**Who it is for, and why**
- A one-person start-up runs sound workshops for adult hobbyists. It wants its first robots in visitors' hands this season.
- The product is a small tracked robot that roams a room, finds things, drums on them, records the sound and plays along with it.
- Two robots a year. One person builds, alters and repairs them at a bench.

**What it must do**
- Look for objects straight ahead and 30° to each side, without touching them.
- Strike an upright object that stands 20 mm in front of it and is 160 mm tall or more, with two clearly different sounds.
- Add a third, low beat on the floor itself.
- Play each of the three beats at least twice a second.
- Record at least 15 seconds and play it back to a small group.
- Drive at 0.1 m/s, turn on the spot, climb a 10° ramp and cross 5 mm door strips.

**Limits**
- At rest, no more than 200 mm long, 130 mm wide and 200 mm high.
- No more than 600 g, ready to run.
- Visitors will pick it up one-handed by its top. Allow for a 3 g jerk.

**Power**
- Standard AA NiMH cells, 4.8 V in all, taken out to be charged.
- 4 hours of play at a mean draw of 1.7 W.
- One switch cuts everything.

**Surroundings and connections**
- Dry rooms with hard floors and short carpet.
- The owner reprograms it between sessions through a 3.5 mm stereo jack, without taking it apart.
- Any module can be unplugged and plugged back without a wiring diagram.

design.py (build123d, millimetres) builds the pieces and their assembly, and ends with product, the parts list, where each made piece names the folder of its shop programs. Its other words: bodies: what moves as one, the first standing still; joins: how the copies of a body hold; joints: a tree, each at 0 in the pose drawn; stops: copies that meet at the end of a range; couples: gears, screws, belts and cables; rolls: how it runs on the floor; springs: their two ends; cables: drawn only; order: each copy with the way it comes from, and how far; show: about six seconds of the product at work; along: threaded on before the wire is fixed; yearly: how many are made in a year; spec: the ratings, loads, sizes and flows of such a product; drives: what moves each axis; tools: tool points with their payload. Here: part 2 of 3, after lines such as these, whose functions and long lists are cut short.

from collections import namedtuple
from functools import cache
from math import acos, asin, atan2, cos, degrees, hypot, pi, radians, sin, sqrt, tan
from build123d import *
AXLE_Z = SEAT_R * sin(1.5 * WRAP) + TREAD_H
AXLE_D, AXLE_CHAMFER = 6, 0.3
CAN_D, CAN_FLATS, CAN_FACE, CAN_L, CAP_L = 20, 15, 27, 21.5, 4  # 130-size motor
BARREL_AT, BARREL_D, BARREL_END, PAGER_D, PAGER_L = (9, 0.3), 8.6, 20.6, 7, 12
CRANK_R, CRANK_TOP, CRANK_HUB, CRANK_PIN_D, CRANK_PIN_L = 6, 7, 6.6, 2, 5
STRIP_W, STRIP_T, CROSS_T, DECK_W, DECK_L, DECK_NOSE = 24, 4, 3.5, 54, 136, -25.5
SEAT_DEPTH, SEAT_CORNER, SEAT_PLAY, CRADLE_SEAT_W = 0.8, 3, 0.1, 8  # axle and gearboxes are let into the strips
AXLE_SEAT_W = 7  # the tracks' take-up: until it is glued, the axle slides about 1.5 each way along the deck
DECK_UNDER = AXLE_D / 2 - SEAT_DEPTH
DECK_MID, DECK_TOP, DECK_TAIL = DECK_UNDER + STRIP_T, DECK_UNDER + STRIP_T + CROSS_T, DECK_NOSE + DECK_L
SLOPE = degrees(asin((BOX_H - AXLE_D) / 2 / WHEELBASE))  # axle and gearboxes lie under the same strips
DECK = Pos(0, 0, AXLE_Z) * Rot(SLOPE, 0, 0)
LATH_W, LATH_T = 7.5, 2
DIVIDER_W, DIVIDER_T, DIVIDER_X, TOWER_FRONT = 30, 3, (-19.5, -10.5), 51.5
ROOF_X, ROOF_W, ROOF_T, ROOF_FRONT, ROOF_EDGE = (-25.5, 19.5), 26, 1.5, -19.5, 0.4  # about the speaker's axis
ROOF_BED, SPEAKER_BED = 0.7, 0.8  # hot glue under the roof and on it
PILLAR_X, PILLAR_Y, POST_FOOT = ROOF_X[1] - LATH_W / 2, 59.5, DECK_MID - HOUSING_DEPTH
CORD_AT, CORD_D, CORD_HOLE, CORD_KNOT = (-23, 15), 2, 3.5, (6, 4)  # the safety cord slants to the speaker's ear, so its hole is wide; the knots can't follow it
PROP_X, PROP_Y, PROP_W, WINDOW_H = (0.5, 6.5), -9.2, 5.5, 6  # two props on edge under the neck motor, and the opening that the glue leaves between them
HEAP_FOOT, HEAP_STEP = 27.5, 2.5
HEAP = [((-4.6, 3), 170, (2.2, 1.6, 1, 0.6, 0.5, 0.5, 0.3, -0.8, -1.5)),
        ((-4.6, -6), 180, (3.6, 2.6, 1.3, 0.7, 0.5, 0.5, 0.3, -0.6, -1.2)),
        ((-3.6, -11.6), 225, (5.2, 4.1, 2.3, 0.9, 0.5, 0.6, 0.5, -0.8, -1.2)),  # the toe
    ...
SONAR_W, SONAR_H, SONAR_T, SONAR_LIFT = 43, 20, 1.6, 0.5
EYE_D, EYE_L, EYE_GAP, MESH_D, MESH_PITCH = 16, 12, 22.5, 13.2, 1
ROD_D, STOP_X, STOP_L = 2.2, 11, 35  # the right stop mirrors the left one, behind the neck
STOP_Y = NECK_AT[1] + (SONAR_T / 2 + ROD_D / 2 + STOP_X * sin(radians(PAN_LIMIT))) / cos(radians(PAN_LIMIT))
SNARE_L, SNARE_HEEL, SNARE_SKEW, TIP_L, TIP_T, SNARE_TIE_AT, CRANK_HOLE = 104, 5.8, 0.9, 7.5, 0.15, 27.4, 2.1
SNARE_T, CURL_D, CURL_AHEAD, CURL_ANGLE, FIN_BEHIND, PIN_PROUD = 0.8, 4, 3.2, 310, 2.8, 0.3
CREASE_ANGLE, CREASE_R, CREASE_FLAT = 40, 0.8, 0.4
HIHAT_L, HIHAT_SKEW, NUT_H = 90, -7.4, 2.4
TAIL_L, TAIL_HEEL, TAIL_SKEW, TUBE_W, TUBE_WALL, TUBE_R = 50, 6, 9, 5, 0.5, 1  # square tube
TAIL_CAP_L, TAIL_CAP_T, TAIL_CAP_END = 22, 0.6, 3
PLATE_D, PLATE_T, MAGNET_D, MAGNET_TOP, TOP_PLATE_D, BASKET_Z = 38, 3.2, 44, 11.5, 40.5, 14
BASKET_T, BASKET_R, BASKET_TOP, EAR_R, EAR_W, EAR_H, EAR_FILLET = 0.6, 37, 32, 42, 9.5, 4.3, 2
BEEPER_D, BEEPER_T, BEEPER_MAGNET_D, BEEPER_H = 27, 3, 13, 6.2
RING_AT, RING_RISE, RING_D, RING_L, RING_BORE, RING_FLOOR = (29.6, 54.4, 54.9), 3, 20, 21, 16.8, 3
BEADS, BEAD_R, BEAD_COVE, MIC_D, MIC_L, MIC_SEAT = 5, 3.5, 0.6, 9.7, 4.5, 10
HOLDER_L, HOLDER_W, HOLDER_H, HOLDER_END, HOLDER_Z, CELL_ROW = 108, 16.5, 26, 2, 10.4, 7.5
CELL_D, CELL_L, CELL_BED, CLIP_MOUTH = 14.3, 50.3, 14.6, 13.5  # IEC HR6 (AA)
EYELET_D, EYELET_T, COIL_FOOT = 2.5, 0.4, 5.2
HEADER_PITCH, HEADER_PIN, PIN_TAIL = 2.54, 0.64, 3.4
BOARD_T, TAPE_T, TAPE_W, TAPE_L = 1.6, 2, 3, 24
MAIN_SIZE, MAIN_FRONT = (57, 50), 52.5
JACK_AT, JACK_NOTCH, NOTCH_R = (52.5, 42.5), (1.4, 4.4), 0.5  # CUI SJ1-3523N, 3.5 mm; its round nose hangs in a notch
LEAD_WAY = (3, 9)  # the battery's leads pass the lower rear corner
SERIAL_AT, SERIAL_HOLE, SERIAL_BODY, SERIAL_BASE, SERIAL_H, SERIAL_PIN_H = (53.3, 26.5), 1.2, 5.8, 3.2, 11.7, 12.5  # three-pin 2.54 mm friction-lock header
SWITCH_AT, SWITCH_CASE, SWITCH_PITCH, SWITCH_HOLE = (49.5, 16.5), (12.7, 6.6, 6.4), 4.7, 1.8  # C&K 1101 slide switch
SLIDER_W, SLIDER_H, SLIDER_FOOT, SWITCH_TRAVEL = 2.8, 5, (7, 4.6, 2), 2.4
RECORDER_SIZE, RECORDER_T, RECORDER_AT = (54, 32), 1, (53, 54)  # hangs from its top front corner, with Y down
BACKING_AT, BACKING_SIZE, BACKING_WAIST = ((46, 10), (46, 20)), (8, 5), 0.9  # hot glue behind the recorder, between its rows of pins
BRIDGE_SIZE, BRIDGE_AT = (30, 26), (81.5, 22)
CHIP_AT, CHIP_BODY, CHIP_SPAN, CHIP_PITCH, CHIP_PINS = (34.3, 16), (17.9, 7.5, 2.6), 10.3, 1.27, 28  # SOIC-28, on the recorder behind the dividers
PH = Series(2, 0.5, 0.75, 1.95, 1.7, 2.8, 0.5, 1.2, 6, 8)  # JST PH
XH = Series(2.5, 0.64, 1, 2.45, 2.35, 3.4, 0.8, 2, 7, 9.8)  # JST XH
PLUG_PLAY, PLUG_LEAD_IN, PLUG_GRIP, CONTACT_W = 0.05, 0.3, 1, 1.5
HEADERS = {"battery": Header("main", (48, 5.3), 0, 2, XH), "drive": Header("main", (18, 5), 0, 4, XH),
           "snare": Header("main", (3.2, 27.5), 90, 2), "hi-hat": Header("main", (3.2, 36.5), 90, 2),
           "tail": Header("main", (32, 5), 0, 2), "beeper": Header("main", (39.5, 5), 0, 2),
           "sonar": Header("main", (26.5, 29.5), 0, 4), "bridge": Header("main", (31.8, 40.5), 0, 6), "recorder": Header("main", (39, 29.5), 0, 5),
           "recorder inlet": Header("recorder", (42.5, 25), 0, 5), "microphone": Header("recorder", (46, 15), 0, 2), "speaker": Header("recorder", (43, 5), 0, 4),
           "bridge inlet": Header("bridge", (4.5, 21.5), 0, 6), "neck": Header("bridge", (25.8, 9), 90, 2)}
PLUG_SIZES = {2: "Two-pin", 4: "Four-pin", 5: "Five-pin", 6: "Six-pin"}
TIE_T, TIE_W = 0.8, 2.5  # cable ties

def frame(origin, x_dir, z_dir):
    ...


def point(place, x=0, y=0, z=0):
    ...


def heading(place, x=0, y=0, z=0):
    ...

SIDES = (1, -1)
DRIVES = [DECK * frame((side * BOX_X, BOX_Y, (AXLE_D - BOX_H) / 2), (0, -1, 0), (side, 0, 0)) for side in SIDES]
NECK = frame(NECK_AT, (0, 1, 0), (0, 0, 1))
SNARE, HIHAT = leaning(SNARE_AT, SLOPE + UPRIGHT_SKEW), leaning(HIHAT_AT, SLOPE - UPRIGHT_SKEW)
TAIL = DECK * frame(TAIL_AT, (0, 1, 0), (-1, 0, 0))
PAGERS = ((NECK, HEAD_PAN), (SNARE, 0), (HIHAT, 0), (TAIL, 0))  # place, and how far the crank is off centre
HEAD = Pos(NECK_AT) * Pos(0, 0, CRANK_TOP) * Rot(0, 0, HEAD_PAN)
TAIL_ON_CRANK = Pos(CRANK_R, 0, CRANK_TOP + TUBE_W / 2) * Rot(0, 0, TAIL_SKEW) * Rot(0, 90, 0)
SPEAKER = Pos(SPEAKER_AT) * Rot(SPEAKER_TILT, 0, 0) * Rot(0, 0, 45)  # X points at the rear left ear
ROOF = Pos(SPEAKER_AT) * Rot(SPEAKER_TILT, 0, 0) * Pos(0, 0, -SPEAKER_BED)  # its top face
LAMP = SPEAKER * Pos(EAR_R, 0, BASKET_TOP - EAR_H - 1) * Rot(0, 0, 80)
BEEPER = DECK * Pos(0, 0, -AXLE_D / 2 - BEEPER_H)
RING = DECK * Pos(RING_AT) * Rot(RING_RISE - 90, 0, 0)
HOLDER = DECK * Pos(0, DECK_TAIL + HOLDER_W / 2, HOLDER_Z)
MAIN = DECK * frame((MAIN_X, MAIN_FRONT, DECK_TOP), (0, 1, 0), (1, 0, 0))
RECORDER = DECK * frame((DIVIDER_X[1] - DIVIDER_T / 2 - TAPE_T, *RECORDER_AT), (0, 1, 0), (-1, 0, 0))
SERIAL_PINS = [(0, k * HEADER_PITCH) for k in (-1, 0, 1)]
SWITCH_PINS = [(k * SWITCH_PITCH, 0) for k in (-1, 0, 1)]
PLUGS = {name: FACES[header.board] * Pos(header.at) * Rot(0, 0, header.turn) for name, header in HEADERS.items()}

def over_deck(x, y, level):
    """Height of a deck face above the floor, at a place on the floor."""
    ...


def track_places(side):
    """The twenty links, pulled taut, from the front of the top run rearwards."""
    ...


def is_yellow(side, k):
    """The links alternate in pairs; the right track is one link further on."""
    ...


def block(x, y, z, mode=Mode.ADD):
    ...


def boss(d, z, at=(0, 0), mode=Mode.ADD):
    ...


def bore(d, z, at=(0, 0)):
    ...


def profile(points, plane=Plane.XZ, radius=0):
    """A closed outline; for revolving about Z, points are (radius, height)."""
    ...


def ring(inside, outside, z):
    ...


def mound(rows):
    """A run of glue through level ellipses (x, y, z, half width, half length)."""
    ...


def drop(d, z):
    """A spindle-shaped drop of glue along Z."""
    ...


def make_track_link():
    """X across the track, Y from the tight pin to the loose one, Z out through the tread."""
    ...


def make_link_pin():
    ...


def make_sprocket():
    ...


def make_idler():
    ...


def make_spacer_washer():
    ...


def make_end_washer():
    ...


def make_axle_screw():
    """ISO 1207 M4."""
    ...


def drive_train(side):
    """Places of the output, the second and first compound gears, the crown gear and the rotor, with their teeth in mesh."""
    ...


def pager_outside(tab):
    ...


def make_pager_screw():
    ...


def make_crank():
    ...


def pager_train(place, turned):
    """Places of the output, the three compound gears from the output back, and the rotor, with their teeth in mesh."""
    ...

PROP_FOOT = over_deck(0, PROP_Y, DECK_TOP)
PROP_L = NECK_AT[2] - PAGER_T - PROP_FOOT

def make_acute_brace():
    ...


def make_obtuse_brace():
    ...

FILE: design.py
def make_roof_glue():
    """The bed on a divider's top: it spreads under the roof and hangs down the left face. Y runs along it, and the roof's underside is at Z = 0."""
    with BuildPart() as part:
        for y, x, wide, deep in ((-11, 0.6, 1.4, 1.2), (-8.5, 1, 3.2, 2.8), (-3, 1, 3.4, 2.6), (4, 0.8, 3, 2.2), (11, 0.4, 1.4, 1.2)):
            with BuildSketch(Plane.XZ.offset(-y)), Locations((x, 0.3)):
                Ellipse(wide, deep + 0.3)
        loft()
        split(bisect_by=Plane.XY, keep=Keep.BOTTOM)
        block((-DIVIDER_T / 2, DIVIDER_T / 2), (-ROOF_W, ROOF_W), (-ROOF_W, -ROOF_BED), Mode.SUBTRACT)
    return part.part


# ---------------------------------------------------------------- Head
STOP_FOOT = over_deck(0, STOP_Y, DECK_MID)
SONAR_MID = SONAR_LIFT + SONAR_H / 2
SONAR_PINS = [((k - 2) * HEADER_PITCH, SONAR_LIFT + SONAR_H - 1.8) for k in range(5)]
EYES = [HEAD * Pos(side * EYE_GAP / 2, -SONAR_T / 2, SONAR_MID) * Rot(90, 0, 0) for side in SIDES]


def make_head_stop():
    with BuildPart() as part:
        boss(ROD_D, (-1, STOP_L))
        split(bisect_by=Plane.XY.rotated((SLOPE, 0, 0)))
    return part.part


def make_sonar_board():
    with BuildPart() as part:
        with BuildSketch(Plane.XZ):
            with Locations((0, SONAR_MID)):
                Rectangle(SONAR_W, SONAR_H)
            with Locations(*((s * (SONAR_W / 2 - 2.7), SONAR_MID + s * (SONAR_H / 2 - 2.7)) for s in SIDES)):
                Circle(1.55, mode=Mode.SUBTRACT)
            with Locations(*SONAR_PINS, *((x, SONAR_LIFT + 2.4) for x, _ in SONAR_PINS)):
                Circle(0.5, mode=Mode.SUBTRACT)
        extrude(amount=SONAR_T / 2, both=True)
    return part.part


def make_sonar_chip():
    # Controller, driver and amplifier on the back
    with BuildPart() as part:
        block((-4.4, 4.4), (0, 1.6), (-2, 2))
        with GridLocations(1.27, 1, 7, 1):
            Box(0.45, 0.5, 6, align=(Align.CENTER, Align.MIN, Align.CENTER))
    return part.part


def make_sonar_pad():
    """A soldered wire end, through the board along Z."""
    with BuildPart() as part:
        boss(2, (SONAR_T / 2, SONAR_T / 2 + 0.8))
        fillet(part.edges().sort_by(Axis.Z)[-1], 0.7)
        boss(1, (-SONAR_T / 2 - 0.6, SONAR_T / 2))
    return part.part


def make_transducer():
    r = EYE_D / 2
    with BuildPart() as part:
        revolve(profile([(0, 0), (r, 0), (r, EYE_L), (MESH_D / 2, EYE_L), (MESH_D / 2, 4), (1, 4), (1, 7), (3.6, 9.5), (3.3, 9.7), (0, 7.6)]))
        fillet(part.edges().group_by(Axis.Z)[-1].sort_by(SortBy.RADIUS)[-1], 0.6)
    return part.part


def make_transducer_mesh():
    steps = [k * MESH_PITCH for k in range(-6, 7)]
    with BuildPart() as part:
        with BuildSketch(Plane.XY.offset(EYE_L - 0.8)):
            Circle(MESH_D / 2)
            with Locations(*((x, y) for x in steps for y in steps if hypot(x, y) < MESH_D / 2 - 0.55)):
                Rectangle(0.62 * MESH_PITCH, 0.62 * MESH_PITCH, mode=Mode.SUBTRACT)
        extrude(amount=0.3)
    return part.part


def make_sonar_epoxy():
    with BuildPart() as part:
        revolve(profile([(0, 0), (3.3, 0), (3.7, 0.8), (3, 1.8), (0, 1.8)]))
        block((-5, 5), (-SONAR_T / 2, SONAR_T / 2), (SONAR_LIFT, 3), Mode.SUBTRACT)
    return part.part


def make_neck_glue():
    """One skin of hot glue that has run down the neck motor, its props and the left stop, and spread on the deck; floor coordinates."""
    top = PROP_FOOT + PROP_L
    with BuildPart() as part:
        for level, row in enumerate(zip(*(thick for _, _, thick in HEAP))):
            points = [(x + out * cos(radians(way)), y + out * sin(radians(way))) for ((x, y), way, _), out in zip(HEAP, row)]
            with BuildSketch(Plane.XY.offset(HEAP_FOOT + level * HEAP_STEP)):
                add(Face(Wire(Edge.make_spline([Vector(p) for p in points], periodic=True, parameters=list(range(len(points) + 1))))))
        loft()
        add(mound([(-9, STOP_Y - 1, 26, 6.5, 5), (-9.5, STOP_Y - 0.6, 30, 5, 3.4), (-10.3, STOP_Y, 34, 2.8, 2.1), (-10.8, STOP_Y, 38, 1.6, 1.4)]))  # the right stop's foot
        with BuildSketch(Plane.XZ.offset(0.5 - PROP_Y - PROP_W / 2)) as window:
            with Locations((sum(PROP_X) / 2, top + 0.5)):
                Rectangle(PROP_X[1] - PROP_X[0] - LATH_T + 0.2, WINDOW_H + 0.5, align=(Align.CENTER, Align.MAX))
            fillet(window.vertices().group_by(Axis.Y)[0] + window.vertices().group_by(Axis.Y)[-1].sort_by(Axis.X)[:1], 1.9)
        extrude(amount=2 * PROP_W, mode=Mode.SUBTRACT)
        with Locations(DECK):
            block((-30, 30), (DECK_NOSE, 30), (0, DECK_MID), Mode.SUBTRACT)
            block((-30, 30), (DECK_NOSE, DECK_NOSE + STRIP_W), (0, DECK_TOP), Mode.SUBTRACT)
        add(NECK * pager_outside(0), mode=Mode.SUBTRACT)
        for x in PROP_X:
            block((x - LATH_T / 2, x + LATH_T / 2), (PROP_Y - PROP_W / 2, PROP_Y + PROP_W / 2), (20, top), Mode.SUBTRACT)
        for side in SIDES:
            bore(ROD_D + 0.04, (20, 50), (side * STOP_X, STOP_Y))
    return part.part


# ---------------------------------------------------------------- Sticks
def tube_outline(z, grow=0):
    with BuildSketch(Plane.XY.offset(z)) as outline:
        RectangleRounded(TUBE_W + 2 * grow, TUBE_W + 2 * grow, TUBE_R + grow)
    return outline.sketch


def make_tail_stick():
    """Along Z, with the crank pin's hole across X at the origin."""
    with BuildPart() as part:
        extrude(tube_outline(-TAIL_HEEL), TAIL_L)
        extrude(tube_outline(-TAIL_HEEL, -TUBE_WALL), TAIL_L, mode=Mode.SUBTRACT)
        Cylinder(CRANK_HOLE / 2, 2 * TUBE_W, rotation=(0, 90, 0), mode=Mode.SUBTRACT)
    return part.part


# The curl's centre and the crease's, with the fin's outer face at X = 0 and the crank pin at Y = 0
CREASE_WAY = Vector(cos(radians(CREASE_ANGLE)), sin(radians(CREASE_ANGLE)))
CREASE_FROM_CURL = CREASE_WAY * (CURL_D / 2 + CREASE_R) + Vector(-CREASE_WAY.Y, CREASE_WAY.X) * CREASE_FLAT
CURL_AT = Vector(CREASE_R - CREASE_FROM_CURL.X, -CURL_AHEAD)
CREASE_AT = CURL_AT + CREASE_FROM_CURL


def snare_face(depth, curl=CURL_ANGLE):
    """Fin, crease, flat and curl, at a depth under the strip's outer face."""
    with BuildLine() as face:
        fin = Line((-depth, FIN_BEHIND), (-depth, CREASE_AT.Y))
        crease = CenterArc(CREASE_AT, CREASE_R + depth, 180, CREASE_ANGLE)
        Line(crease @ 1, CURL_AT + CREASE_WAY * (CURL_D / 2 - depth))
        end = JernArc(CURL_AT + CREASE_WAY * (CURL_D / 2 - depth), crease % 1, CURL_D / 2 - depth, -curl)
    return face.line, fin @ 0, end @ 1


def snare_outline(z, grow=0):
    """What the tape lies on: it follows the outer face, and bridges the hollow between curl and fin on the other."""
    line, rear, end = snare_face(0, CREASE_ANGLE + 200)
    with BuildSketch(Plane.XY.offset(z)) as outline:
        with BuildLine():
            add(line)
            Polyline(end, (-SNARE_T, FIN_BEHIND), rear)
        make_face()
        if grow:
            offset(amount=grow)
    return outline.sketch


def make_snare_stick():
    """Along Z, with the crank pin's hole across X at the origin."""
    (outer, *outer_ends), (inner, *inner_ends) = snare_face(0), snare_face(SNARE_T)
    with BuildPart() as part:
        with BuildSketch(Plane.XY.offset(-SNARE_HEEL)):
            with BuildLine():
                add([outer, inner])
                for ends in zip(outer_ends, inner_ends):
                    Line(*ends)
            make_face()
        extrude(amount=SNARE_L)
        Cylinder(CRANK_HOLE / 2, 4 * SNARE_T, rotation=(0, 90, 0), mode=Mode.SUBTRACT)
    return part.part


def make_stick_tip():
    with BuildPart() as part:
        extrude(snare_outline(-TIP_L, TIP_T), TIP_L)
        extrude(snare_outline(-TIP_L), TIP_L, mode=Mode.SUBTRACT)
    return part.part


def make_tail_cap():
    """Stretched over the tube's end, which lies at the origin."""
    r = TUBE_W / 2 + TAIL_CAP_T + 0.4
    with BuildPart() as part:
        boss(2 * r, (TAIL_CAP_END - TAIL_CAP_L, TAIL_CAP_END))
        fillet(part.edges().sort_by(Axis.Z)[-1], TAIL_CAP_END)
        extrude(tube_outline(-TAIL_CAP_L, TAIL_CAP_T), 2 * TAIL_CAP_L, mode=Mode.INTERSECT)
        extrude(tube_outline(-TAIL_CAP_L), TAIL_CAP_L, mode=Mode.SUBTRACT)
    return part.part


def make_tail_epoxy():
    # A closed collar round the tube and the crank's arm, in the crank's coordinates: it bears on the flanks of both and covers the pin
    with BuildPart() as part:
        block((0.8, CRANK_R + 3.2), (-4.6, 4.4), (CRANK_TOP - 3, CRANK_TOP + TUBE_W + 0.9))
        fillet(part.edges(), 1.4)
        add(make_crank(), mode=Mode.SUBTRACT)
        with BuildPart(mode=Mode.PRIVATE) as tube:
            extrude(tube_outline(-TAIL_L / 2), TAIL_L)
        add(TAIL_ON_CRANK * tube.part, mode=Mode.SUBTRACT)
        bore(3.1, (0, CRANK_TOP))
    return part.part


def make_stick_tie():
    """The strap is drawn taut from the round to the fin's edge."""
    with BuildSketch() as room:
        with Locations(CURL_AT):
            Circle(CURL_D / 2)
        with Locations((-SNARE_T / 2, FIN_BEHIND)):
            Circle(SNARE_T / 2)
        make_hull()
    with BuildPart() as part:
        block((-3, 1), (FIN_BEHIND + 0.4, FIN_BEHIND + 3.8), (-2.3, 2.3))
        fillet(part.edges(), 0.7)
        extrude(offset(room.sketch, TIE_T, mode=Mode.PRIVATE), TIE_W / 2, both=True)
        extrude(room.sketch, TIE_W, both=True, mode=Mode.SUBTRACT)
    return part.part


def make_snare_epoxy():
    """It beds the stick on the crank, and has run round the fin's edge and down its outer face past the pin. The round front stays bare."""
    crank = PIN_PROUD - CRANK_PIN_L
    with BuildPart() as part:
        with BuildSketch(Plane.YZ.offset(crank)):
            with Locations((0, CRANK_R)):
                Circle(2.9)
            Circle(1.6)
            make_hull()
        with BuildSketch(Plane.YZ.offset(-SNARE_T / 2)), Locations((0, CRANK_R / 2)):
            SlotOverall(13, 5, rotation=90)
        loft()
        add(mound([(-0.2, 0.6, -5.4, 0.3, 0.6), (-0.2, 0.9, -3, 0.8, 1.7), (-0.2, 1.5, 0.5, 0.6, 1.2), (-0.2, 1.6, 3, 1, 1.6), (-0.2, 1.1, 6, 1.4, 2.3),
                   (-0.2, 0.8, 8.5, 1.1, 1.9), (-0.2, 0.4, 10.2, 0.3, 0.6)]))
        add(make_snare_stick(), mode=Mode.SUBTRACT)
        bore(CURL_D - SNARE_T, (-SNARE_HEEL, 2 * CRANK_R), (CURL_AT.X, CURL_AT.Y))
        Cylinder(CRANK_HOLE / 2, 2 * CRANK_PIN_L, rotation=(0, 90, 0), mode=Mode.SUBTRACT)
    return part.part


def make_hihat_rod():
    with BuildPart() as part:
        boss(ROD_D, (0, HIHAT_L))
    return part.part


def make_hihat_nut():
    """ISO 4032 M3."""
    with BuildPart() as part:
        with BuildSketch():
            RegularPolygon(2.75, 6, major_radius=False)
        extrude(amount=NUT_H)
        revolve(profile([(1.5, 0), (2.75, 0), (3.3, 0.4), (3.3, NUT_H - 0.4), (2.75, NUT_H), (1.5, NUT_H)]), mode=Mode.INTERSECT)
    return part.part


def make_nut_epoxy():
    with BuildPart() as part:
        with BuildSketch(Plane.XZ):
            with BuildLine():
                Polyline((2.6, NUT_H), (1.48, NUT_H), (1.48, 0), (ROD_D / 2 + 0.02, 0), (ROD_D / 2 + 0.02, NUT_H), (0, NUT_H), (0, NUT_H + 1))
                TangentArc((0, NUT_H + 1), (2.6, NUT_H), tangent=(1, 0))
            make_face()
        revolve()
    return part.part


def make_hihat_epoxy():
    with BuildPart() as part:
        add(drop(5, (1.6, 11)))
        bore(ROD_D + 0.04, (0, 12))
        block((-5, -ROD_D / 2), (-5, 5), (0, 12), Mode.SUBTRACT)
    return part.part


def make_binding_wire():
    # Three turns round the crank and the rod, in the crank's coordinates; they are one band here
    hull = [(-2.45, CRANK_TOP - 2), (2.45, CRANK_TOP - 2), (2.45, CRANK_TOP + 0.1), (0.95, CRANK_TOP + ROD_D + 0.02), (-0.75, CRANK_TOP + ROD_D + 0.02),
            (-2.45, CRANK_TOP + 0.1)]
    with BuildPart() as part:
        with BuildSketch(Plane.YZ.offset(3.75)):
            inside = Polygon(*hull, align=None)
            offset(amount=0.25)
            add(inside, mode=Mode.SUBTRACT)
        extrude(amount=0.75)
    return part.part


# ---------------------------------------------------------------- Speakers, microphone and lamp
def make_speaker_back_plate():
    with BuildPart() as part:
        boss(PLATE_D, (0, PLATE_T))
        fillet(part.edges().sort_by(Axis.Z)[0], 1.2)
        boss(13, (PLATE_T, BASKET_Z))  # pole piece
    return part.part


def make_speaker_magnet():
    with BuildPart() as part:
        add(ring(22, MAGNET_D, (PLATE_T, MAGNET_TOP)))
        chamfer(part.edges().filter_by(GeomType.CIRCLE).group_by(SortBy.RADIUS)[-1], 0.5)
    return part.part


def make_speaker_top_plate():
    with BuildPart() as part:
        add(ring(14.8, TOP_PLATE_D, (MAGNET_TOP, BASKET_Z)))
        fillet(part.edges().filter_by(GeomType.CIRCLE).group_by(SortBy.RADIUS)[-1], 0.6)
    return part.part


def make_speaker_basket():
    t, top = BASKET_T, BASKET_TOP
    with BuildPart() as part:
        revolve(profile([(9, BASKET_Z), (20.3, BASKET_Z), (20.5, 15.2), (31.5, 24.3), (33.8, 26.6), (34.2, 29), (BASKET_R - 0.5, 29), (BASKET_R, 29.5), (BASKET_R, top),
                         (BASKET_R - t, top), (BASKET_R - t, 29 + t), (33.7, 29 + t), (33.2, 26.9), (31.1, 24.7), (19.9, 15.5), (19.8, BASKET_Z + t), (9, BASKET_Z + t)]))
        with BuildPart(mode=Mode.PRIVATE) as window:
            with BuildSketch(Plane.YZ.offset(12)):
                Polygon((-10, 15.7), (10, 15.7), (17.2, 23.8), (-17.2, 23.8), align=None)
                fillet(vertices(), 2.2)
            extrude(amount=25)
        with BuildPart(mode=Mode.PRIVATE) as ear:  # a pressed dish on a flat tab
            boss(EAR_W, (top - EAR_H, top), (EAR_R, 0))
            fillet(ear.edges().sort_by(Axis.Z)[0], EAR_FILLET)
            block((BASKET_R - 2, EAR_R - 0.5), (-EAR_W / 2 + 0.1, EAR_W / 2 - 0.1), (top - 1.6, top))
            with BuildPart(mode=Mode.SUBTRACT) as dish:
                boss(EAR_W - 2 * t, (top - EAR_H + t, top), (EAR_R, 0))
                fillet(dish.edges().sort_by(Axis.Z)[0], EAR_FILLET - t)
            bore(2 * BASKET_R - t, (top - EAR_H, top))
            bore(3.2, (top - EAR_H, top), (EAR_R, 0))
        with PolarLocations(0, 4, 45):
            add(window.part, mode=Mode.SUBTRACT)
        with PolarLocations(0, 4):
            add(ear.part)
    return part.part


def make_speaker_cone():
    with BuildPart() as part:
        with BuildSketch(Plane.XZ):
            with BuildLine():
                Polyline((29, 29.9), (7.2, 21.6), (7.2, 21.2), (29.2, 29.6))
                ThreePointArc((29.2, 29.6), (31.3, 31), (33.5, 29.6))
                Polyline((33.5, 29.6), (36.3, 29.6), (36.3, 29.9), (33.7, 29.9))
                ThreePointArc((33.7, 29.9), (31.3, 31.35), (29, 29.9))
            make_face()
            with BuildLine():  # dust cap
                TangentArc((0, 25.4), (9.4, 22.3), tangent=(1, 0))
                Line((9.4, 22.3), (8.8, 22.1))
                TangentArc((0, 25.1), (8.8, 22.1), tangent=(1, 0))
                Line((0, 25.1), (0, 25.4))
            make_face()
        revolve()
    return part.part


def make_speaker_spider():
    waves = [(16.6 - 1.55 * k, 20.2 - 0.7 * (k % 2)) for k in range(6)]
    with BuildPart() as part:
        revolve(profile([(17.3, BASKET_Z + BASKET_T), (17.3, 19.4), *waves, (7.2, 20.2), (7.2, 19.9), *((r, z - 0.35) for r, z in waves[::-1]), (16.9, 19.2),
                         (16.9, BASKET_Z + BASKET_T)]))
    return part.part


def make_voice_coil():
    return ring(13.6, 14.4, (MAGNET_TOP - 0.5, 21.6))


def make_speaker_gasket():
    return ring(67.6, 72.6, (29.9, BASKET_TOP + 0.5))


def make_speaker_tags():
    with BuildPart() as part:
        block((-2, 2), (-6, 6), (-1, 0))
        for s in SIDES:
            block((-5, -2), (s * 3, s * 5), (-1, -0.6))
    return part.part


SPEAKER_TAGS = SPEAKER * Pos(26, 0, 19.75) * Rot(0, -39.6, 0)


def make_speaker_glue():
    """The cushion between roof and back plate, squeezed out round the plate's edge; roof coordinates."""
    r, top = PLATE_D / 2, SPEAKER_BED + 1
    with BuildPart() as part:
        with BuildSketch(Plane.XZ):
            with BuildLine():
                Polyline((r - 0.3, top), (0, top), (0, 0), (r + 1.2, 0))
                ThreePointArc((r + 1.2, 0), (r + 0.7, top / 2 + 0.1), (r - 0.3, top))
            make_face()
        revolve()
        block((-2 * r, 2 * r), (ROOF_FRONT + ROOF_W - ROOF_EDGE, 2 * r), (0, top), Mode.SUBTRACT)
        add(Pos(0, 0, SPEAKER_BED) * make_speaker_back_plate(), mode=Mode.SUBTRACT)
    return part.part


def make_lamp():
    with BuildPart() as part:
        boss(3, (0, 5.15))
        fillet(part.edges().sort_by(Axis.Z)[-1], 1.49)
        boss(3.8, (0, 1))
        for s in SIDES:
            block((-0.25, 0.25), (s * 1.02, s * 1.52), (-4, 0))
    return part.part


def make_lamp_glue():
    with BuildPart() as part:
        boss(EAR_W - 2 * BASKET_T - 0.1, (1 + BASKET_T, 1 + EAR_H))
        fillet(part.edges().sort_by(Axis.Z)[0], EAR_FILLET - BASKET_T)
        bore(3.04, (1, 1 + EAR_H))
    return part.part


def make_beeper():
    with BuildPart() as part:
        boss(BEEPER_D, (0, BEEPER_T))
        chamfer(part.edges().sort_by(Axis.Z)[-1], 0.8)
        bore(BEEPER_D - 2.4, (0, 0.8))
        boss(BEEPER_MAGNET_D, (BEEPER_T, BEEPER_H))
    return part.part


def make_axle_glue():
    """Fills the seat round the axle, and holds the axle under the strips and the beeper under the axle; deck coordinates."""
    low = -AXLE_D / 2 - BEEPER_H + BEEPER_T
    with BuildPart() as part:
        add(mound([(0, -1.5, low, 10.5, 10), (0, -1.5, -2, 9.3, 8.6), (0, -1.5, DECK_UNDER, 11, 10.5)]))
        extrude(profile([(-2.6, -0.5), (2.6, -0.5), (5.5, DECK_UNDER), (-5.5, DECK_UNDER)], Plane.YZ), DECK_W / 2 - 1, both=True)
        block((1 - DECK_W / 2, DECK_W / 2 - 1), (-AXLE_SEAT_W / 2, AXLE_SEAT_W / 2), (DECK_UNDER, DECK_UNDER + SEAT_DEPTH))
        Cylinder(AXLE_D / 2 + 0.02, DECK_W, rotation=(0, 90, 0), mode=Mode.SUBTRACT)
        bore(BEEPER_MAGNET_D + 0.04, (low, -AXLE_D / 2))
    return part.part


def ring_outline(inside):
    """Five beads along Z with a small cove between them."""
    step, r = RING_L / BEADS, RING_D / 2
    foot = r - BEAD_R + sqrt(BEAD_R ** 2 - (step / 2) ** 2)
    with BuildSketch(Plane.XZ) as outline:
        with BuildLine():
            for k in range(BEADS):
                ThreePointArc((foot, k * step), (r, (k + 0.5) * step), (foot, (k + 1) * step))
            Polyline((foot, RING_L), *inside, (foot, 0))
        make_face()
        fillet([v for v in outline.vertices() if abs(v.X - foot) < 0.01 and 1 < v.Y < RING_L - 1], BEAD_COVE)
    return outline.sketch


def make_microphone_ring():
    floor = RING_L - RING_FLOOR
    with BuildPart() as part:
        revolve(ring_outline([(MIC_SEAT / 2, RING_L), (MIC_SEAT / 2, floor), (RING_BORE / 2, floor), (RING_BORE / 2, 0)]))
    return part.part


def make_microphone():
    with BuildPart() as part:
        boss(MIC_D, (0, MIC_L))
        bore(MIC_D - 2, (0, 0.3))
        for s in SIDES:
            boss(0.8, (MIC_L, MIC_L + 1.5), (s * HEADER_PITCH / 2, 0))
    return part.part


def make_ring_glue():
    """Between the ring and the roof's end and the pillar, in the ring's coordinates (Y points down)."""
    with BuildPart() as part:
        add(mound([(-8.2, -5.5, 0.5, 1.6, 2), (-8, -5.8, 3, 3.2, 3.6), (-7, -6.4, 7, 5, 4.2), (-5.5, -6.8, 12, 7, 4.2), (-5.5, -6.6, 16, 4, 2.8)]))
        block((-RING_D, ROOF_X[1] - RING_AT[0]), (-RING_D, 0), (0, RING_L), Mode.SUBTRACT)
        revolve(ring_outline([(0, RING_L), (0, 0)]), mode=Mode.SUBTRACT)
        add(RING.inverse() * ROOF * make_speaker_glue(), mode=Mode.SUBTRACT)
    return part.part


# ---------------------------------------------------------------- Battery
HOLDER_IN = HOLDER_L / 2 - HOLDER_END
CELL_SPRING_L = 2 * HOLDER_IN - 2 * CELL_L - EYELET_T
EYELETS = ((1, 1), (-1, 1), (-1, -1))  # end and row
ROWS = [HOLDER * Pos(0, 0, row * CELL_ROW) * Rot(0, row * 90, 0) for row in SIDES]  # Z points to each row's plus

def make_battery_holder():
    with BuildPart() as part:
        with BuildSketch(Plane.YZ) as body:
            Rectangle(HOLDER_W, HOLDER_H - 1)
            chamfer(body.vertices(), 0.9)
            with Locations((0, CELL_ROW), (0, -CELL_ROW)):
                Circle(CELL_BED / 2, mode=Mode.SUBTRACT)
            with Locations((0, HOLDER_H / 2), (0, -HOLDER_H / 2)):
                Rectangle(CLIP_MOUTH, HOLDER_H - 2 * CELL_ROW, mode=Mode.SUBTRACT)
        extrude(amount=HOLDER_IN, both=True)
        with BuildSketch(Plane.XZ):  # the walls stand up as clips at the ends and in the middle
            with Locations(*((s * 20.5, row * 13.3) for s in SIDES for row in SIDES)):
                RectangleRounded(20, 20, 2)
            with Locations(*((s * (HOLDER_IN - 1.5), row * 12) for s in SIDES for row in SIDES)):
                Rectangle(3, 10)
        extrude(amount=HOLDER_W, both=True, mode=Mode.SUBTRACT)
        for s in SIDES:
            with BuildSketch(Plane.YZ.offset(s * HOLDER_IN)):
                RectangleRounded(HOLDER_W, HOLDER_H, 3.5)
            extrude(amount=s * HOLDER_END)
        fillet(part.faces().sort_by(Axis.X)[0].edges() + part.faces().sort_by(Axis.X)[-1].edges(), 0.7)
        block((HOLDER_IN - EYELET_T, HOLDER_IN), (-3, 3), (-CELL_ROW, CELL_ROW), Mode.SUBTRACT)  # way and seat for the strip
        block((HOLDER_IN, HOLDER_IN + EYELET_T), (-3, 3), (CELL_ROW - 4.2, CELL_ROW + 3), Mode.SUBTRACT)
        with Locations((-HOLDER_IN, 0, CELL_ROW)):  # seat for the spring
            Cylinder(COIL_FOOT / 2 + 0.4, 2 * EYELET_T, rotation=(0, 90, 0), mode=Mode.SUBTRACT)
        for x, z in EYELETS:
            with Locations(Pos(x * HOLDER_L / 2, 0, z * CELL_ROW) * Rot(0, x * 90, 0)):
                CounterBoreHole(EYELET_D / 2, 4, 0.8, HOLDER_END)
    return part.part


def make_eyelet():
    """Z points out of the holder from the end wall's inner face."""
    with BuildPart() as part:
        boss(4.2, (-EYELET_T, 0))
        boss(EYELET_D, (0, HOLDER_END - 0.8))
        boss(4.4, (HOLDER_END - 0.8, HOLDER_END - 0.2))
        fillet(part.edges().sort_by(Axis.Z)[-1], 0.4)
        bore(1.7, (-EYELET_T, HOLDER_END))
    return part.part


def cell_coil():  # conical, 8 long when free
    fitted = CELL_SPRING_L - EYELET_T
    with BuildPart() as part:
        path = Edge.make_helix((fitted - 0.5) / 1.25, fitted - 0.5, COIL_FOOT / 2, angle=-25, center=(0, 0, 0.25))
        with BuildSketch(Plane(path @ 0, z_dir=path % 0)):
            Circle(0.22)
        sweep(path=path, is_frenet=True)
        for end, z in ((0, 0), (1, fitted - 0.5)):
            middle = 2 * hypot((path @ end).X, (path @ end).Y)
            add(ring(middle - 0.6, middle + 0.6, (z, z + 0.5)))
    return part.part


def make_cell_spring():
    """Its foot is riveted under the eyelet."""
    with BuildPart() as part:
        add(cell_coil())
        add(ring(COIL_FOOT - 0.6, COIL_FOOT + 0.6, (-EYELET_T, 0)))
        add(ring(EYELET_D, COIL_FOOT + 0.6, (-2 * EYELET_T, -EYELET_T)))
    return part.part


def make_bridge_strip():
    """Joins the two rows at the left end: the lower row's spring, and a tail that is joggled under the upper eyelet."""
    with BuildPart() as part:
        block((-EYELET_T, 0), (-3, 3), (-HOLDER_H / 2, CELL_ROW - 3.2))
        block((0, EYELET_T), (-3, 3), (CELL_ROW - 4.2, CELL_ROW + 3))
        with Locations((0, 0, CELL_ROW)):
            Cylinder(EYELET_D / 2, 2, rotation=(0, 90, 0), mode=Mode.SUBTRACT)
        with Locations(Pos(-EYELET_T, 0, -CELL_ROW) * Rot(0, -90, 0)):
            add(cell_coil())
    return part.part


def make_cell():
    with BuildPart() as part:
        boss(CELL_D, (0, CELL_L - 1.2))
        chamfer(part.edges().filter_by(GeomType.CIRCLE), 0.45)
        boss(5.1, (CELL_L - 1.2, CELL_L))
    return part.part


def glue_bead(length):
    """A bead along X in the corner between a floor and a wall that faces -Y."""
    with BuildPart() as part:
        with BuildSketch(Plane.YZ):
            with BuildLine():
                Polyline((-4.5, 0), (0, 0), (0, 3.2))
                ThreePointArc((0, 3.2), (-2.8, 2.2), (-4.5, 0))
            make_face()
        extrude(amount=length / 2, both=True)
    return part.part


def make_holder_glue():
    return glue_bead(19)


# ---------------------------------------------------------------- Boards and plugs
def plugs_of(pins, series=PH):
    return [name for name, header in HEADERS.items() if (header.pins, header.series) == (pins, series)]


def header_pins(name):
    _, (x, y), turn, pins, series = HEADERS[name]
    return [(x + k * series.pitch * cos(radians(turn)), y + k * series.pitch * sin(radians(turn))) for k in range(pins)]


def bare_board(board, size, thick):
    with BuildPart() as part:
        block((0, size[0]), (0, size[1]), (0, thick))
        for name, header in HEADERS.items():
            if header.board == board:
                with Locations(*header_pins(name)):
                    Cylinder(header.series.hole / 2, 2 * thick, mode=Mode.SUBTRACT)
    return part.part


def make_main_board():
    with BuildPart() as part:
        add(bare_board("main", MAIN_SIZE, BOARD_T))
        with BuildSketch():
            with Locations((MAIN_SIZE[0], JACK_AT[1])):
                RectangleRounded(2 * JACK_NOTCH[0], JACK_NOTCH[1], NOTCH_R)
            with Locations((MAIN_SIZE[0], 0)):
                RectangleRounded(2 * LEAD_WAY[0], 2 * LEAD_WAY[1], NOTCH_R)
            with Locations(SERIAL_AT), Locations(*SERIAL_PINS):
                Circle(SERIAL_HOLE / 2)
            with Locations(SWITCH_AT), Locations(*SWITCH_PINS):
                Circle(SWITCH_HOLE / 2)
        extrude(amount=BOARD_T, mode=Mode.SUBTRACT)
    return part.part


def make_board_glue():
    # Backs the main board's rear half on the cross strip while plugs are pushed on
    return glue_bead(18)


def make_recorder_glue():
    # From the recorder's back to the main board's: it carries the overhanging end while plugs are pushed on and pulled off
    gap, (a, b) = (MAIN.position - RECORDER.position).X, (size / 2 for size in BACKING_SIZE)
    return mound([(0, 0, -gap, a, b), (0, 0, -gap / 2, BACKING_WAIST * a, BACKING_WAIST * b), (0, 0, 0, a, b)])


def make_recorder_board():
    return bare_board("recorder", RECORDER_SIZE, RECORDER_T)


def make_recording_chip():
    length, width, top = CHIP_BODY
    with BuildPart() as part:
        block((-length / 2, length / 2), (-width / 2, width / 2), (0.2, top))
    return part.part


def make_chip_lead():
    """Y points out of the chip's side."""
    side = CHIP_BODY[1] / 2
    with BuildPart() as part:
        block((-0.2, 0.2), (side, side + 0.3), (0, 1.4))
        block((-0.2, 0.2), (side, CHIP_SPAN / 2), (0, 0.25))
    return part.part


def make_bridge_board():
    return bare_board("bridge", BRIDGE_SIZE, BOARD_T)


def make_board_tape():
    with BuildPart() as part:
        block((0, TAPE_L), (0, TAPE_W), (-TAPE_T, 0))
    return part.part


def shroud(pins, series, inset=0):
    """The span in X and Y of a header whose pins lie along X from the origin."""
    return (inset - series.end, (pins - 1) * series.pitch + series.end - inset), (inset - series.far, series.near - inset)


def key_span(pins, series, inset=0):
    return series.pitch / 4 + inset, (pins - 1.25) * series.pitch - inset


def make_header(pins, series=PH):
    """The pins stand off the shroud's middle and one wall has a keyway, so the plug goes in one way only."""
    with BuildPart() as part:
        block(*shroud(pins, series), (0, series.high))
        block(*shroud(pins, series, series.wall), (series.floor, series.high), Mode.SUBTRACT)
        block(key_span(pins, series), (0, series.near), (series.floor, series.high), Mode.SUBTRACT)
        with Locations(*((k * series.pitch, 0, 0) for k in range(pins))):
            Box(series.pin, series.pin, 2 * series.floor, mode=Mode.SUBTRACT)
    return part.part


def square_pin(side, z):
    with BuildPart() as part:
        block((-side / 2, side / 2), (-side / 2, side / 2), z)
        chamfer(part.faces().sort_by(Axis.Z)[-1].edges(), 0.3 * side)
    return part.part


def make_header_pin(series=PH):
    return square_pin(series.pin, (-PIN_TAIL, series.high - 0.7))


def make_serial_header():
    """The spare programming header at the board's rear edge; the wall with the locking ramp faces forward."""
    wall = -SERIAL_BODY / 2
    with BuildPart() as part:
        block((wall, -wall), (-1.5 * HEADER_PITCH, 1.5 * HEADER_PITCH), (0, SERIAL_BASE))
        extrude(profile([(wall, SERIAL_BASE), (wall + 0.9, SERIAL_BASE), (wall + 0.9, 8.5), (wall + 1.4, 9.5), (wall + 0.6, SERIAL_H), (wall, SERIAL_H)]), HEADER_PITCH, both=True)
        with Locations(*SERIAL_PINS):
            Box(HEADER_PIN - 0.02, HEADER_PIN - 0.02, 2 * SERIAL_BASE, mode=Mode.SUBTRACT)
    return part.part


def make_serial_pin():
    return square_pin(HEADER_PIN, (-PIN_TAIL, SERIAL_PIN_H))


def make_plug(pins, series=PH):
    """The housing that is pushed into a header, with its key and a flange to pull it by."""
    with BuildPart() as part:
        block(*shroud(pins, series, series.wall + PLUG_PLAY), (series.floor, series.top))
        chamfer(part.faces().sort_by(Axis.Z)[0].edges(), PLUG_LEAD_IN)
        block(key_span(pins, series, PLUG_PLAY), (0, series.near), (series.floor + 2 * PLUG_LEAD_IN, series.top))
        block(*shroud(pins, series), (series.top - PLUG_GRIP, series.top))
        with Locations(*((k * series.pitch, 0, 0) for k in range(pins))):
            block((-CONTACT_W / 2, CONTACT_W / 2), (-CONTACT_W / 2, CONTACT_W / 2), (series.floor + 0.6, series.top), Mode.SUBTRACT)
            Box(series.pin + 0.3, series.pin + 0.3, 2 * series.top, mode=Mode.SUBTRACT)
    return part.part


def make_plug_contact(series=PH):
    # A box that grips the pin, and the crimp that holds the wire
    with BuildPart() as part:
        block((-CONTACT_W / 2, CONTACT_W / 2), (-CONTACT_W / 2, CONTACT_W / 2), (series.floor + 0.6, series.top - 0.3))
        Box(series.pin - 0.02, series.pin - 0.02, 2 * series.top, mode=Mode.SUBTRACT)
        bore(CONTACT_W - 0.3, (series.high - 0.5, series.top))
    return part.part


def make_power_switch():
    foot_l, foot_w, foot_h = SLIDER_FOOT
    top = SWITCH_CASE[2]
    with BuildPart() as part:
        Box(*SWITCH_CASE, align=(Align.CENTER, Align.CENTER, Align.MIN))
        with Locations((0, 0, top - 0.5 - foot_h / 2)):
            Box(foot_l + SWITCH_TRAVEL + 0.4, foot_w + 0.1, foot_h + 0.1, mode=Mode.SUBTRACT)
        with Locations((0, 0, top)):
            Box(SLIDER_W + SWITCH_TRAVEL, SLIDER_W + 0.2, 2, mode=Mode.SUBTRACT)
        with Locations(*SWITCH_PINS):
            Box(0.8, 1.3, 4, mode=Mode.SUBTRACT)
    return part.part


def make_switch_slider():
    top = SWITCH_CASE[2]
    with BuildPart() as part:
        block((-SLIDER_W / 2, SLIDER_W / 2), (-SLIDER_W / 2, SLIDER_W / 2), (top - 1, top + SLIDER_H))
        chamfer(part.faces().sort_by(Axis.Z)[-1].edges(), 0.3)
        with Locations((0, 0, top - 0.5 - SLIDER_FOOT[2] / 2)):
            Box(*SLIDER_FOOT)
    return part.part


def make_switch_pin():
    with BuildPart() as part:
        block((-0.4, 0.4), (-0.65, 0.65), (-PIN_TAIL, 2))
    return part.part


# ---------------------------------------------------------------- Harness: floor coordinates
JUMPER_D, LEAD_D, THIN_WIRE_D, PAGER_WIRE_D = 1.3, 1.4, 1, 0.8
OVER_BOARD, WIRE_BEND, WIRE_LAYER = DECK_TOP + MAIN_SIZE[1] + 1.3, 5.5, 1.6  # in the deck's frame
SLEEVE_L, SLEEVE_D, SLEEVE_BORE, LAMP_SLEEVE_L, LAMP_SLEEVE_D = 13, 2.7, 1.5, 11.5, 1.9
# Middle and direction of each splice under its yellow sleeve
SLEEVES = {name: Axis(*place) for name, place in {
    "echo": ((23.5, 41, 81.5), (1, 4, -10)), "sonar minus": ((24, 37.5, 76), (6, 6, -5)), "sonar plus": ((43.5, 49.5, 96), (-1, -1, -14)),
    "trigger": ((43.2, 52.4, 86.3), (0, 0, -1)),
    "speaker plus": ((20.5, 81.5, 101.5), (0, 4, -10)), "speaker minus": ((14, 87.5, 101), (-1, 5, -10)), "microphone": ((36.5, 81, 104.5), (0, 14, 1)),
    "record": ((35.5, 86, 64), (0, 14, 4)), "play": ((37.5, 79.5, 59.5), (0, 14, 1)), "beeper plus": ((13.5, 51.8, 49), (0, -1, 10)),
    "beeper minus": ((7.5, 48, 48.5), (0, 0, 1)),
    "neck left": ((-1, 26, 48), (0, 13, 1)), "neck right": ((-3.5, 24, 52), (0, 10, 7)), "snare": ((11, 38, 76), (10, 7, 0))}.items()}
SONAR_TIE, KNOT = Axis((6.8, 9, 122.5), (5, 7.5, 8)), Axis((29.3, 64, 65.8), (4.5, 10, -3))
EAR_TIE = SPEAKER * Rot(0, 0, -90) * Pos(EAR_R + 2.6, 0, BASKET_TOP)
PILLAR_TIES = [DECK * Pos(PILLAR_X, PILLAR_Y, z) for z in (13.5, 31.5)]


def along(axis):
    return Plane(axis.position, z_dir=axis.direction).location


def make_sleeve():
    with BuildPart() as part:
        with BuildSketch(Plane.XZ):
            with BuildLine():
                Polyline((SLEEVE_D / 2 - 0.25, -SLEEVE_L / 2), (SLEEVE_BORE / 2, -SLEEVE_L / 2), (SLEEVE_BORE / 2, SLEEVE_L / 2), (SLEEVE_D / 2 - 0.25, SLEEVE_L / 2))
                ThreePointArc((SLEEVE_D / 2 - 0.25, SLEEVE_L / 2), (SLEEVE_D / 2 + 0.15, 0), (SLEEVE_D / 2 - 0.25, -SLEEVE_L / 2))
            make_face()
        revolve()
    return part.part


def make_lamp_sleeve():
    return ring(SLEEVE_BORE, LAMP_SLEEVE_D, (-LAMP_SLEEVE_L - 0.3, -0.3))


def cable_tie(width, length, radius, head, head_at):
    """A strap round a room of that size in XY, with its head at a place on the outside."""
    with BuildPart() as part:
        with Locations(head_at):
            Box(head, head, head * 0.95)
        fillet(part.edges(), 0.6)
        with BuildSketch():
            RectangleRounded(width + 2 * TIE_T, length + 2 * TIE_T, radius + TIE_T)
        extrude(amount=TIE_W / 2, both=True)
        with BuildSketch():
            RectangleRounded(width, length, radius)
        extrude(amount=head, both=True, mode=Mode.SUBTRACT)
        with Locations(head_at):  # the pawl's window
            Box(0.25 * head, head, 0.55 * head, mode=Mode.SUBTRACT)
    return part.part


def make_sonar_tie():
    return cable_tie(2.8, 2.8, 1.3, 4.4, (3.7, 0))


def make_knot_tie():
    return cable_tie(6.4, 6.4, 3.1, 5, (5.8, 0))


def make_ear_tie():
    return cable_tie(7.2, 4.4, 0.6, 4, (3.2, -4.3))


def make_pillar_tie():
    return cable_tie(LATH_W, 8.6, 0.1, 4, (5.9, 3.6))


def make_safety_cord():
    """Drawn taut from a knot under the right deck strip to one in the speaker's front right ear; floor coordinates."""
    dish, (knot_d, knot_h) = BASKET_TOP - EAR_H + BASKET_T, CORD_KNOT
    foot, ear = point(DECK, *CORD_AT, (DECK_UNDER + DECK_MID) / 2), point(SPEAKER, -EAR_R, 0, dish)
    with BuildPart() as knot:
        boss(knot_d, (0, knot_h))
        fillet(knot.edges().filter_by(GeomType.CIRCLE), 0.8)
    with BuildPart() as part:
        add(DECK * Pos(*CORD_AT, DECK_UNDER - knot_h) * knot.part)
        add(SPEAKER * Pos(-EAR_R, 0, dish) * knot.part)
        with Locations(Plane(foot, z_dir=ear - foot).location):
            boss(CORD_D, (-STRIP_T, (ear - foot).length + knot_h / 2))
    return part.part


def terminal(place, x=0, y=0, z=0, way=(0, 0, 1)):
    """Where a wire leaves a part, and which way."""
    return Axis(point(place, x, y, z), heading(place, *way))


def plug_pin(name, k):
    series = HEADERS[name].series
    return terminal(PLUGS[name], k * series.pitch, 0, series.top)


def on_deck(*points):
    return [point(DECK, *p) for p in points]


def sleeved(name):
    axis = SLEEVES[name]
    return [Axis(axis.position + axis.direction * (end * SLEEVE_L / 2), axis.direction) for end in (-1, 1)]


def strand(way, k, count, d):
    """The k-th of several wires that lie side by side along one way."""
    points = [p.position if isinstance(p, Axis) else Vector(p) for p in way]
    radius, turn, across, result = 0.52 * d / sin(pi / count), 2 * pi * (k + 0.5) / count, Vector(1, 0.1, 0.1), []
    for i, p in enumerate(points):
        ahead = way[i].direction if isinstance(way[i], Axis) else (points[min(i + 1, len(points) - 1)] - points[max(i - 1, 0)]).normalized()
        across = (across - ahead * across.dot(ahead)).normalized()
        p = p + (across * cos(turn) + ahead.cross(across) * sin(turn)) * radius
        result.append(Axis(p, ahead) if isinstance(way[i], Axis) else p)
    return result


def wire(colour, d, start, way, end, on_head=0):
    """From one terminal along a way to another; the first points may turn with the head."""
    route = [start, *way, Axis(end.position, -end.direction)]
    points = [p.position if isinstance(p, Axis) else Vector(p) for p in route]
    ahead = [p.direction if isinstance(p, Axis) else ((points[i + 1] - points[i]).normalized() + (points[i] - points[i - 1]).normalized()).normalized() for i,
             p in enumerate(route)]
    return {"d": d, "finish": f"{colour} plastic", "through": [["head" if i < on_head else "frame", [round(v, 2) for v in p], [round(v, 3) for v in a]] for i,
            (p, a) in enumerate(zip(points, ahead))]}


def pager_lead(place, k):
    return terminal(place, BARREL_AT[0], BARREL_AT[1] + 1.6 * k - 0.8, -BARREL_END, (0, 0, -1))


def to_recorder(name, k, layer):
    # Over both boards' top edges behind the roof, and down to a plug on the recorder; the leads lie in layers
    pin = point(DECK.inverse(), *plug_pin(name, k).position)
    top, out = OVER_BOARD + layer * WIRE_LAYER, pin.X - WIRE_BEND - layer * WIRE_LAYER
    return [*(terminal(DECK, x, pin.Y, top, (-1, 0, 0)) for x in (-3, out + WIRE_BEND)),
            *(terminal(DECK, out, pin.Y, z, (0, 0, -1)) for z in (top - WIRE_BEND, pin.Z + WIRE_BEND))], plug_pin(name, k)


def harness():
    yellow, red, black = "#e8c81e", "#c01838", "black"
    wires = []

    # Sonar: thin wires arch to the speaker's ear, clear of the hi-hat's stroke, and are spliced to jumpers on the left side
    arch = [(3.4, -3.8, 84), (4.6, -3.2, 95), (4.8, -0.6, 106), (5.1, 3.6, 116), SONAR_TIE, (11.5, 17, 127), (17, 23.5, 128.8), (25, 26.5, 128),
            terminal(EAR_TIE, 0, 0, 1.5, (0, 1, 0))]
    drops = {"sonar plus": ("#b8bcc4", 0, black, [(37, 41, 126), (41.5, 47, 116)], [(42, 48.2, 80), (37.5, 50, 72), (31.5, 56, 68)]),
             "echo": ("white", 1, black, [(35, 39, 121), (29, 40.5, 108), (24, 39, 95)], [(25, 48, 69.5), (27, 57, 69)]),
             "trigger": ("#1c8060", 2, black, [(37.5, 40, 123), (42, 45, 112), (43.2, 53.6, 100)], [(40, 51.6, 73.8), (35.8, 53, 70.2), (31.5, 57, 68.5)]),
             "sonar minus": ("#702830", 4, yellow, [(36.2, 37, 125), (34.5, 39, 119), (27.5, 40, 108), (22, 38, 95), (19, 34, 85)], [(30, 47, 69), (29, 57, 68.5)])}
    over, under = (Axis(KNOT.position + Vector(0, 0, side * 1.5), KNOT.direction) for side in SIDES)
    for k, (name, (colour, pad, jumper, above, below)) in enumerate(drops.items()):
        x, z = SONAR_PINS[pad]
        upper, lower = sleeved(name)
        splice = SLEEVES[name]
        wires.append(wire(colour, THIN_WIRE_D, terminal(HEAD, x, SONAR_T / 2 + 0.6, z, (0, 1, 1.2)), [*strand(arch, (k + 1) % 4, 4, THIN_WIRE_D), *above, upper],
                          Axis(splice.position, -splice.direction), 2))
        pole = ("sonar plus", "sonar minus", "echo", "trigger").index(name)
        wires.append(wire(jumper, JUMPER_D, splice, [lower, *below, *strand([over, (28, 71.5, 65.5), (22, 76, 66.5), (15.5, 78, 68.3)], k, 4, JUMPER_D)], plug_pin("sonar", pole)))

    # Track motors: up through the deck's gap, along the pillar, through the knot and back down to the plugs
    loom = [(0, 30, 24), (0, 34, 31), (2, 37.5, 38), (8, 41.5, 45), (15.5, 47, 52), Axis((17, 52.3, 58), (1, 0, 10)), (20, 51.5, 63.5), (24, 54.5, 65), (27.3, 60, 64.8),
            under, (31.5, 71, 59.5), (28.5, 72.5, 52), (22.5, 72.5, 46.5), (16, 72.5, 44)]
    for k in range(4):
        side, pole = divmod(k, 2)
        tag = terminal(DRIVES[side], CAN_FACE + CAN_L + CAP_L + 2.5, 6.5 * SIDES[pole], -4, (1, 0, 0))
        x, z = SIDES[side], tag.position.Z
        wires.append(wire((yellow, yellow, black, "#34505c")[k], JUMPER_D, tag, [(12 * x, 22.5, (z + 16) / 2), (5 * x, 24, 18), *strand(loom, k, 4, JUMPER_D)],
                          plug_pin("drive", k)))

    # Beeper: two jumpers that hang in loops beside the pillar
    for k, (name, rise, fall) in enumerate((
            ("beeper plus", [(1, 49, 26), (2, 51.5, 34.5), (7.5, 53, 36.8), (12.5, 52.8, 38.5)],
             [(14.5, 50.5, 61), (20, 52, 67), (23, 59, 64), (24, 60.5, 57), (28, 64, 51.5), (28, 76, 49), (22, 86, 47), (13, 90, 45.5)]),
            ("beeper minus", [(-1.5, 44, 27), (0.5, 46, 34.5), (6, 47.7, 38)],
             [(10, 46.5, 61), (18, 48, 68), (24, 56, 68), (23.5, 63, 64), (23.5, 63.5, 56), (27, 66, 49), (25, 74, 43.5), (22, 86, 43), (14, 91.5, 44.5)]))):
        tag = terminal(BEEPER, 1.5 * SIDES[k], 11.5, BEEPER_T, (0, 1, 0.8))
        wires.append(wire(yellow, JUMPER_D, tag, [(1.5 * SIDES[k], 20, 19.5), (2.5 * SIDES[k], 36, 20), *rise, *sleeved(name), *fall], plug_pin("beeper", k)))

    # Stick and neck motors
    for k, colour in enumerate((red, black)):
        arc = ([(-20, 33, 83.5), (-7, 36, 90), (5, 37, 92), (15, 41, 88), (16.5, 47, 80), (10.5, 50.5, 75.5)] if k == 0 else
               [(-19, 31, 82), (-2, 31, 82.5), (12, 36, 82), (16, 44, 77), (11, 50, 73.5)])
        wires.append(wire(colour, LEAD_D, pager_lead(HIHAT, k), [(-33.5, 20.5 + k, 79), (-30 + k, 28, 81), *arc], plug_pin("hi-hat", 1 - k)))
        way = [(-5, 26, 69), (0, 31, 74), *sleeved("snare"), (18, 46, 72), (11, 51, 67)] if k == 0 else [(-3.5, 26, 65), (3, 35, 63), (11, 42, 63), (10, 50, 63.8)]
        wires.append(wire((yellow, red)[k], PAGER_WIRE_D, pager_lead(SNARE, k), [(-6 + k, 20.5, 66.5), *way], plug_pin("snare", 1 - k)))
        way = strand([(26.3, 103.4, 22.5), (23, 103, 18), (12, 100, 16.5), (4, 92, 16.5), (1, 82, 20), (0, 78, 29), (1.5, 78.5, 36), (8, 79, 38.5), (15, 79.5, 38.8),
                      (19, 81.5, 42.5), (13, 83.5, 44.8)], k, 2, PAGER_WIRE_D)
        wires.append(wire(yellow, PAGER_WIRE_D, pager_lead(TAIL, k), way, plug_pin("tail", k)))
        x = 0.5 - 1.6 * k
        way = [(x, 6, 26), (x, 11.5, 28), (x, 15, 36), (x - k, 15.5, 43.5), *sleeved(("neck left", "neck right")[k]), (-8, 39, 52 + 5 * k), (-20, 43, 55 + 3 * k),
               (-32, 44.5, 57 + 2 * k), (-37.5, 48.5, 57.8 + 2 * k)]
        wires.append(wire(yellow, PAGER_WIRE_D, pager_lead(NECK, k), way, plug_pin("neck", k)))

    # Neck bridge and recorder, from the main board
    way = on_deck((11.5, 88, 56), (9, 86.5, 61), (2, 85.5, 62.3), (-12, 85.5, 62.3), (-26, 85.5, 61.5), (-35, 81, 58), (-41, 75, 52))
    for k, colour in enumerate((red, black, "#d87020", yellow, yellow, "white")):
        wires.append(wire(colour, THIN_WIRE_D, plug_pin("bridge", k), strand(way, k, 6, THIN_WIRE_D), plug_pin("bridge inlet", k)))
    loops = {2: ("record", [(33, 97, 68), (26, 99, 75), (22, 97.5, 83), (16, 94.5, 91), (7, 93, 94.8)]),
             3: ("play", [(34, 94, 62), (28, 100, 67), (23, 101, 76), (20, 99.5, 85), (13, 96.5, 93), (6, 95, 95.2)])}
    for k, colour in enumerate((red, black, yellow, yellow, black)):
        pin = plug_pin("recorder", k)
        if k in loops:
            sleeve, back = loops[k]
            step = k - 2
            way = [pin.position + Vector(5.5, -3.5, -1.5), (15.5, 81 + 2 * step, 65 - step), (24, 75.5 - 3.5 * step, 64 - 2 * step), (32, 73 - 5 * step, 62.5 - 3 * step),
                   *sleeved(sleeve), *back]
        else:
            y = point(DECK.inverse(), *pin.position).Y
            way = (on_deck((11.5, y + 1, 42), (14.5, y + 3, 50), (12.5, y + 4, 59), (6, y + 4, 63.8)) if k < 2 else  # the last rises before the serial header
                   [terminal(DECK, 9.5, y, 44), terminal(DECK, 9.5, y + 3, 58), terminal(DECK, 3.5, y + 4, 64.2, (-1, 0, 0))])
        up, end = to_recorder("recorder inlet", k, 2)
        wires.append(wire(colour, JUMPER_D, pin, [*way, *up], end))

    # Microphone, top speaker and lamp, to the recorder
    pins = [terminal(RING, s * HEADER_PITCH / 2, 0, RING_L + 3) for s in SIDES]
    leads = [(red, LEAD_D, pins[0], [(30, 78, 87.5), (27.5, 75.5, 94), (31.5, 69.5, 100.5), *sleeved("microphone"), (34, 94, 102), (28, 98.5, 95), (19, 97, 92), (8, 94.8, 93)],
              ("microphone", 1, 1)),
             (black, LEAD_D, pins[1], [(26, 81.5, 84.5), (19, 88.5, 88), (9, 92, 92.5)], ("microphone", 0, 1))]
    for k, sleeve in enumerate(("speaker plus", "speaker minus")):
        leads.append((yellow, JUMPER_D, terminal(SPEAKER_TAGS, -4, -4 * SIDES[k], -1, (0, 0, -1)), [*sleeved(sleeve), (15 - 6 * k, 87.5 + 4 * k, 91)], ("speaker", k, 0)))
    for k, colour in enumerate((red, black)):
        leg, foot = (terminal(LAMP, 0, -SIDES[k] * HEADER_PITCH / 2, z, (0, 0, -1)) for z in (-4, -LAMP_SLEEVE_L - 0.3))
        leads.append((colour, LEAD_D, leg, [foot, (27.5 - 2.5 * k, 95.5 - 1.5 * k, 101), (21 - k, 96 + k, 92.5), (11, 94 + 2 * k, 91)], ("speaker", 2 + k, 0)))
    for colour, d, start, way, pole in leads:
        up, end = to_recorder(*pole)
        wires.append(wire(colour, d, start, [*way, *up], end))

    # Battery: a twin lead from the holder's right end, along its front and through the main board's notch
    for k in range(2):
        eyelet = terminal(HOLDER, -HOLDER_L / 2 + 0.2, 1.6, -SIDES[k] * CELL_ROW, (-1, 0, 0))
        y, z = DECK_TAIL - 1.6, DECK_TOP + 4.5 + 1.6 * k
        way = [eyelet.position + Vector(-5, -4.5, 2 * SIDES[k]), *(terminal(DECK, x, y, z, (1, 0, 0)) for x in (-50, 13)),
               terminal(DECK, 17.5, y - 4.5, z, (0, -1, 0)), terminal(DECK, 13, y - 9, z, (-1, 0, 0))]
        wires.append(wire(black, LEAD_D, eyelet, way, plug_pin("battery", k)))
    return wires


if __name__ == "__main__":
    link, pin, sleeve, tape, cell, eyelet = make_track_link(), make_link_pin(), make_sleeve(), make_board_tape(), make_cell(), make_eyelet()
    sprocket, idler, spacer, washer, screw = make_sprocket(), make_idler(), make_spacer_washer(), make_end_washer(), make_axle_screw()
    pager_screw, acute, obtuse = make_pager_screw(), make_acute_brace(), make_obtuse_brace()
    sockets = {pins: [PLUGS[name] for name in plugs_of(pins)] for pins in PLUG_SIZES}
    poles = [place * Pos(k * PH.pitch, 0) for pins, places in sockets.items() for place in places for k in range(pins)]
    battery_poles, drive_poles = ([PLUGS[name] * Pos(k * XH.pitch, 0) for k in range(HEADERS[name].pins)] for name in ("battery", "drive"))
    drive_trains = [drive_train(side) for side in SIDES]
    pager_trains = [pager_train(*pager) for pager in PAGERS]
    axle_ends = [frame((0, 0, AXLE_Z), (0, -1, 0), (side, 0, 0)) for side in SIDES]

    def copies(piece, places):
        return [place * piece for place in places]

    assembly = Compound(children=[
        # Left track
        *[place * link for k, place in enumerate(track_places(1)) if is_yellow(1, k)],  # Yellow link
        *[place * link for k, place in enumerate(track_places(1)) if not is_yellow(1, k)],  # Black link
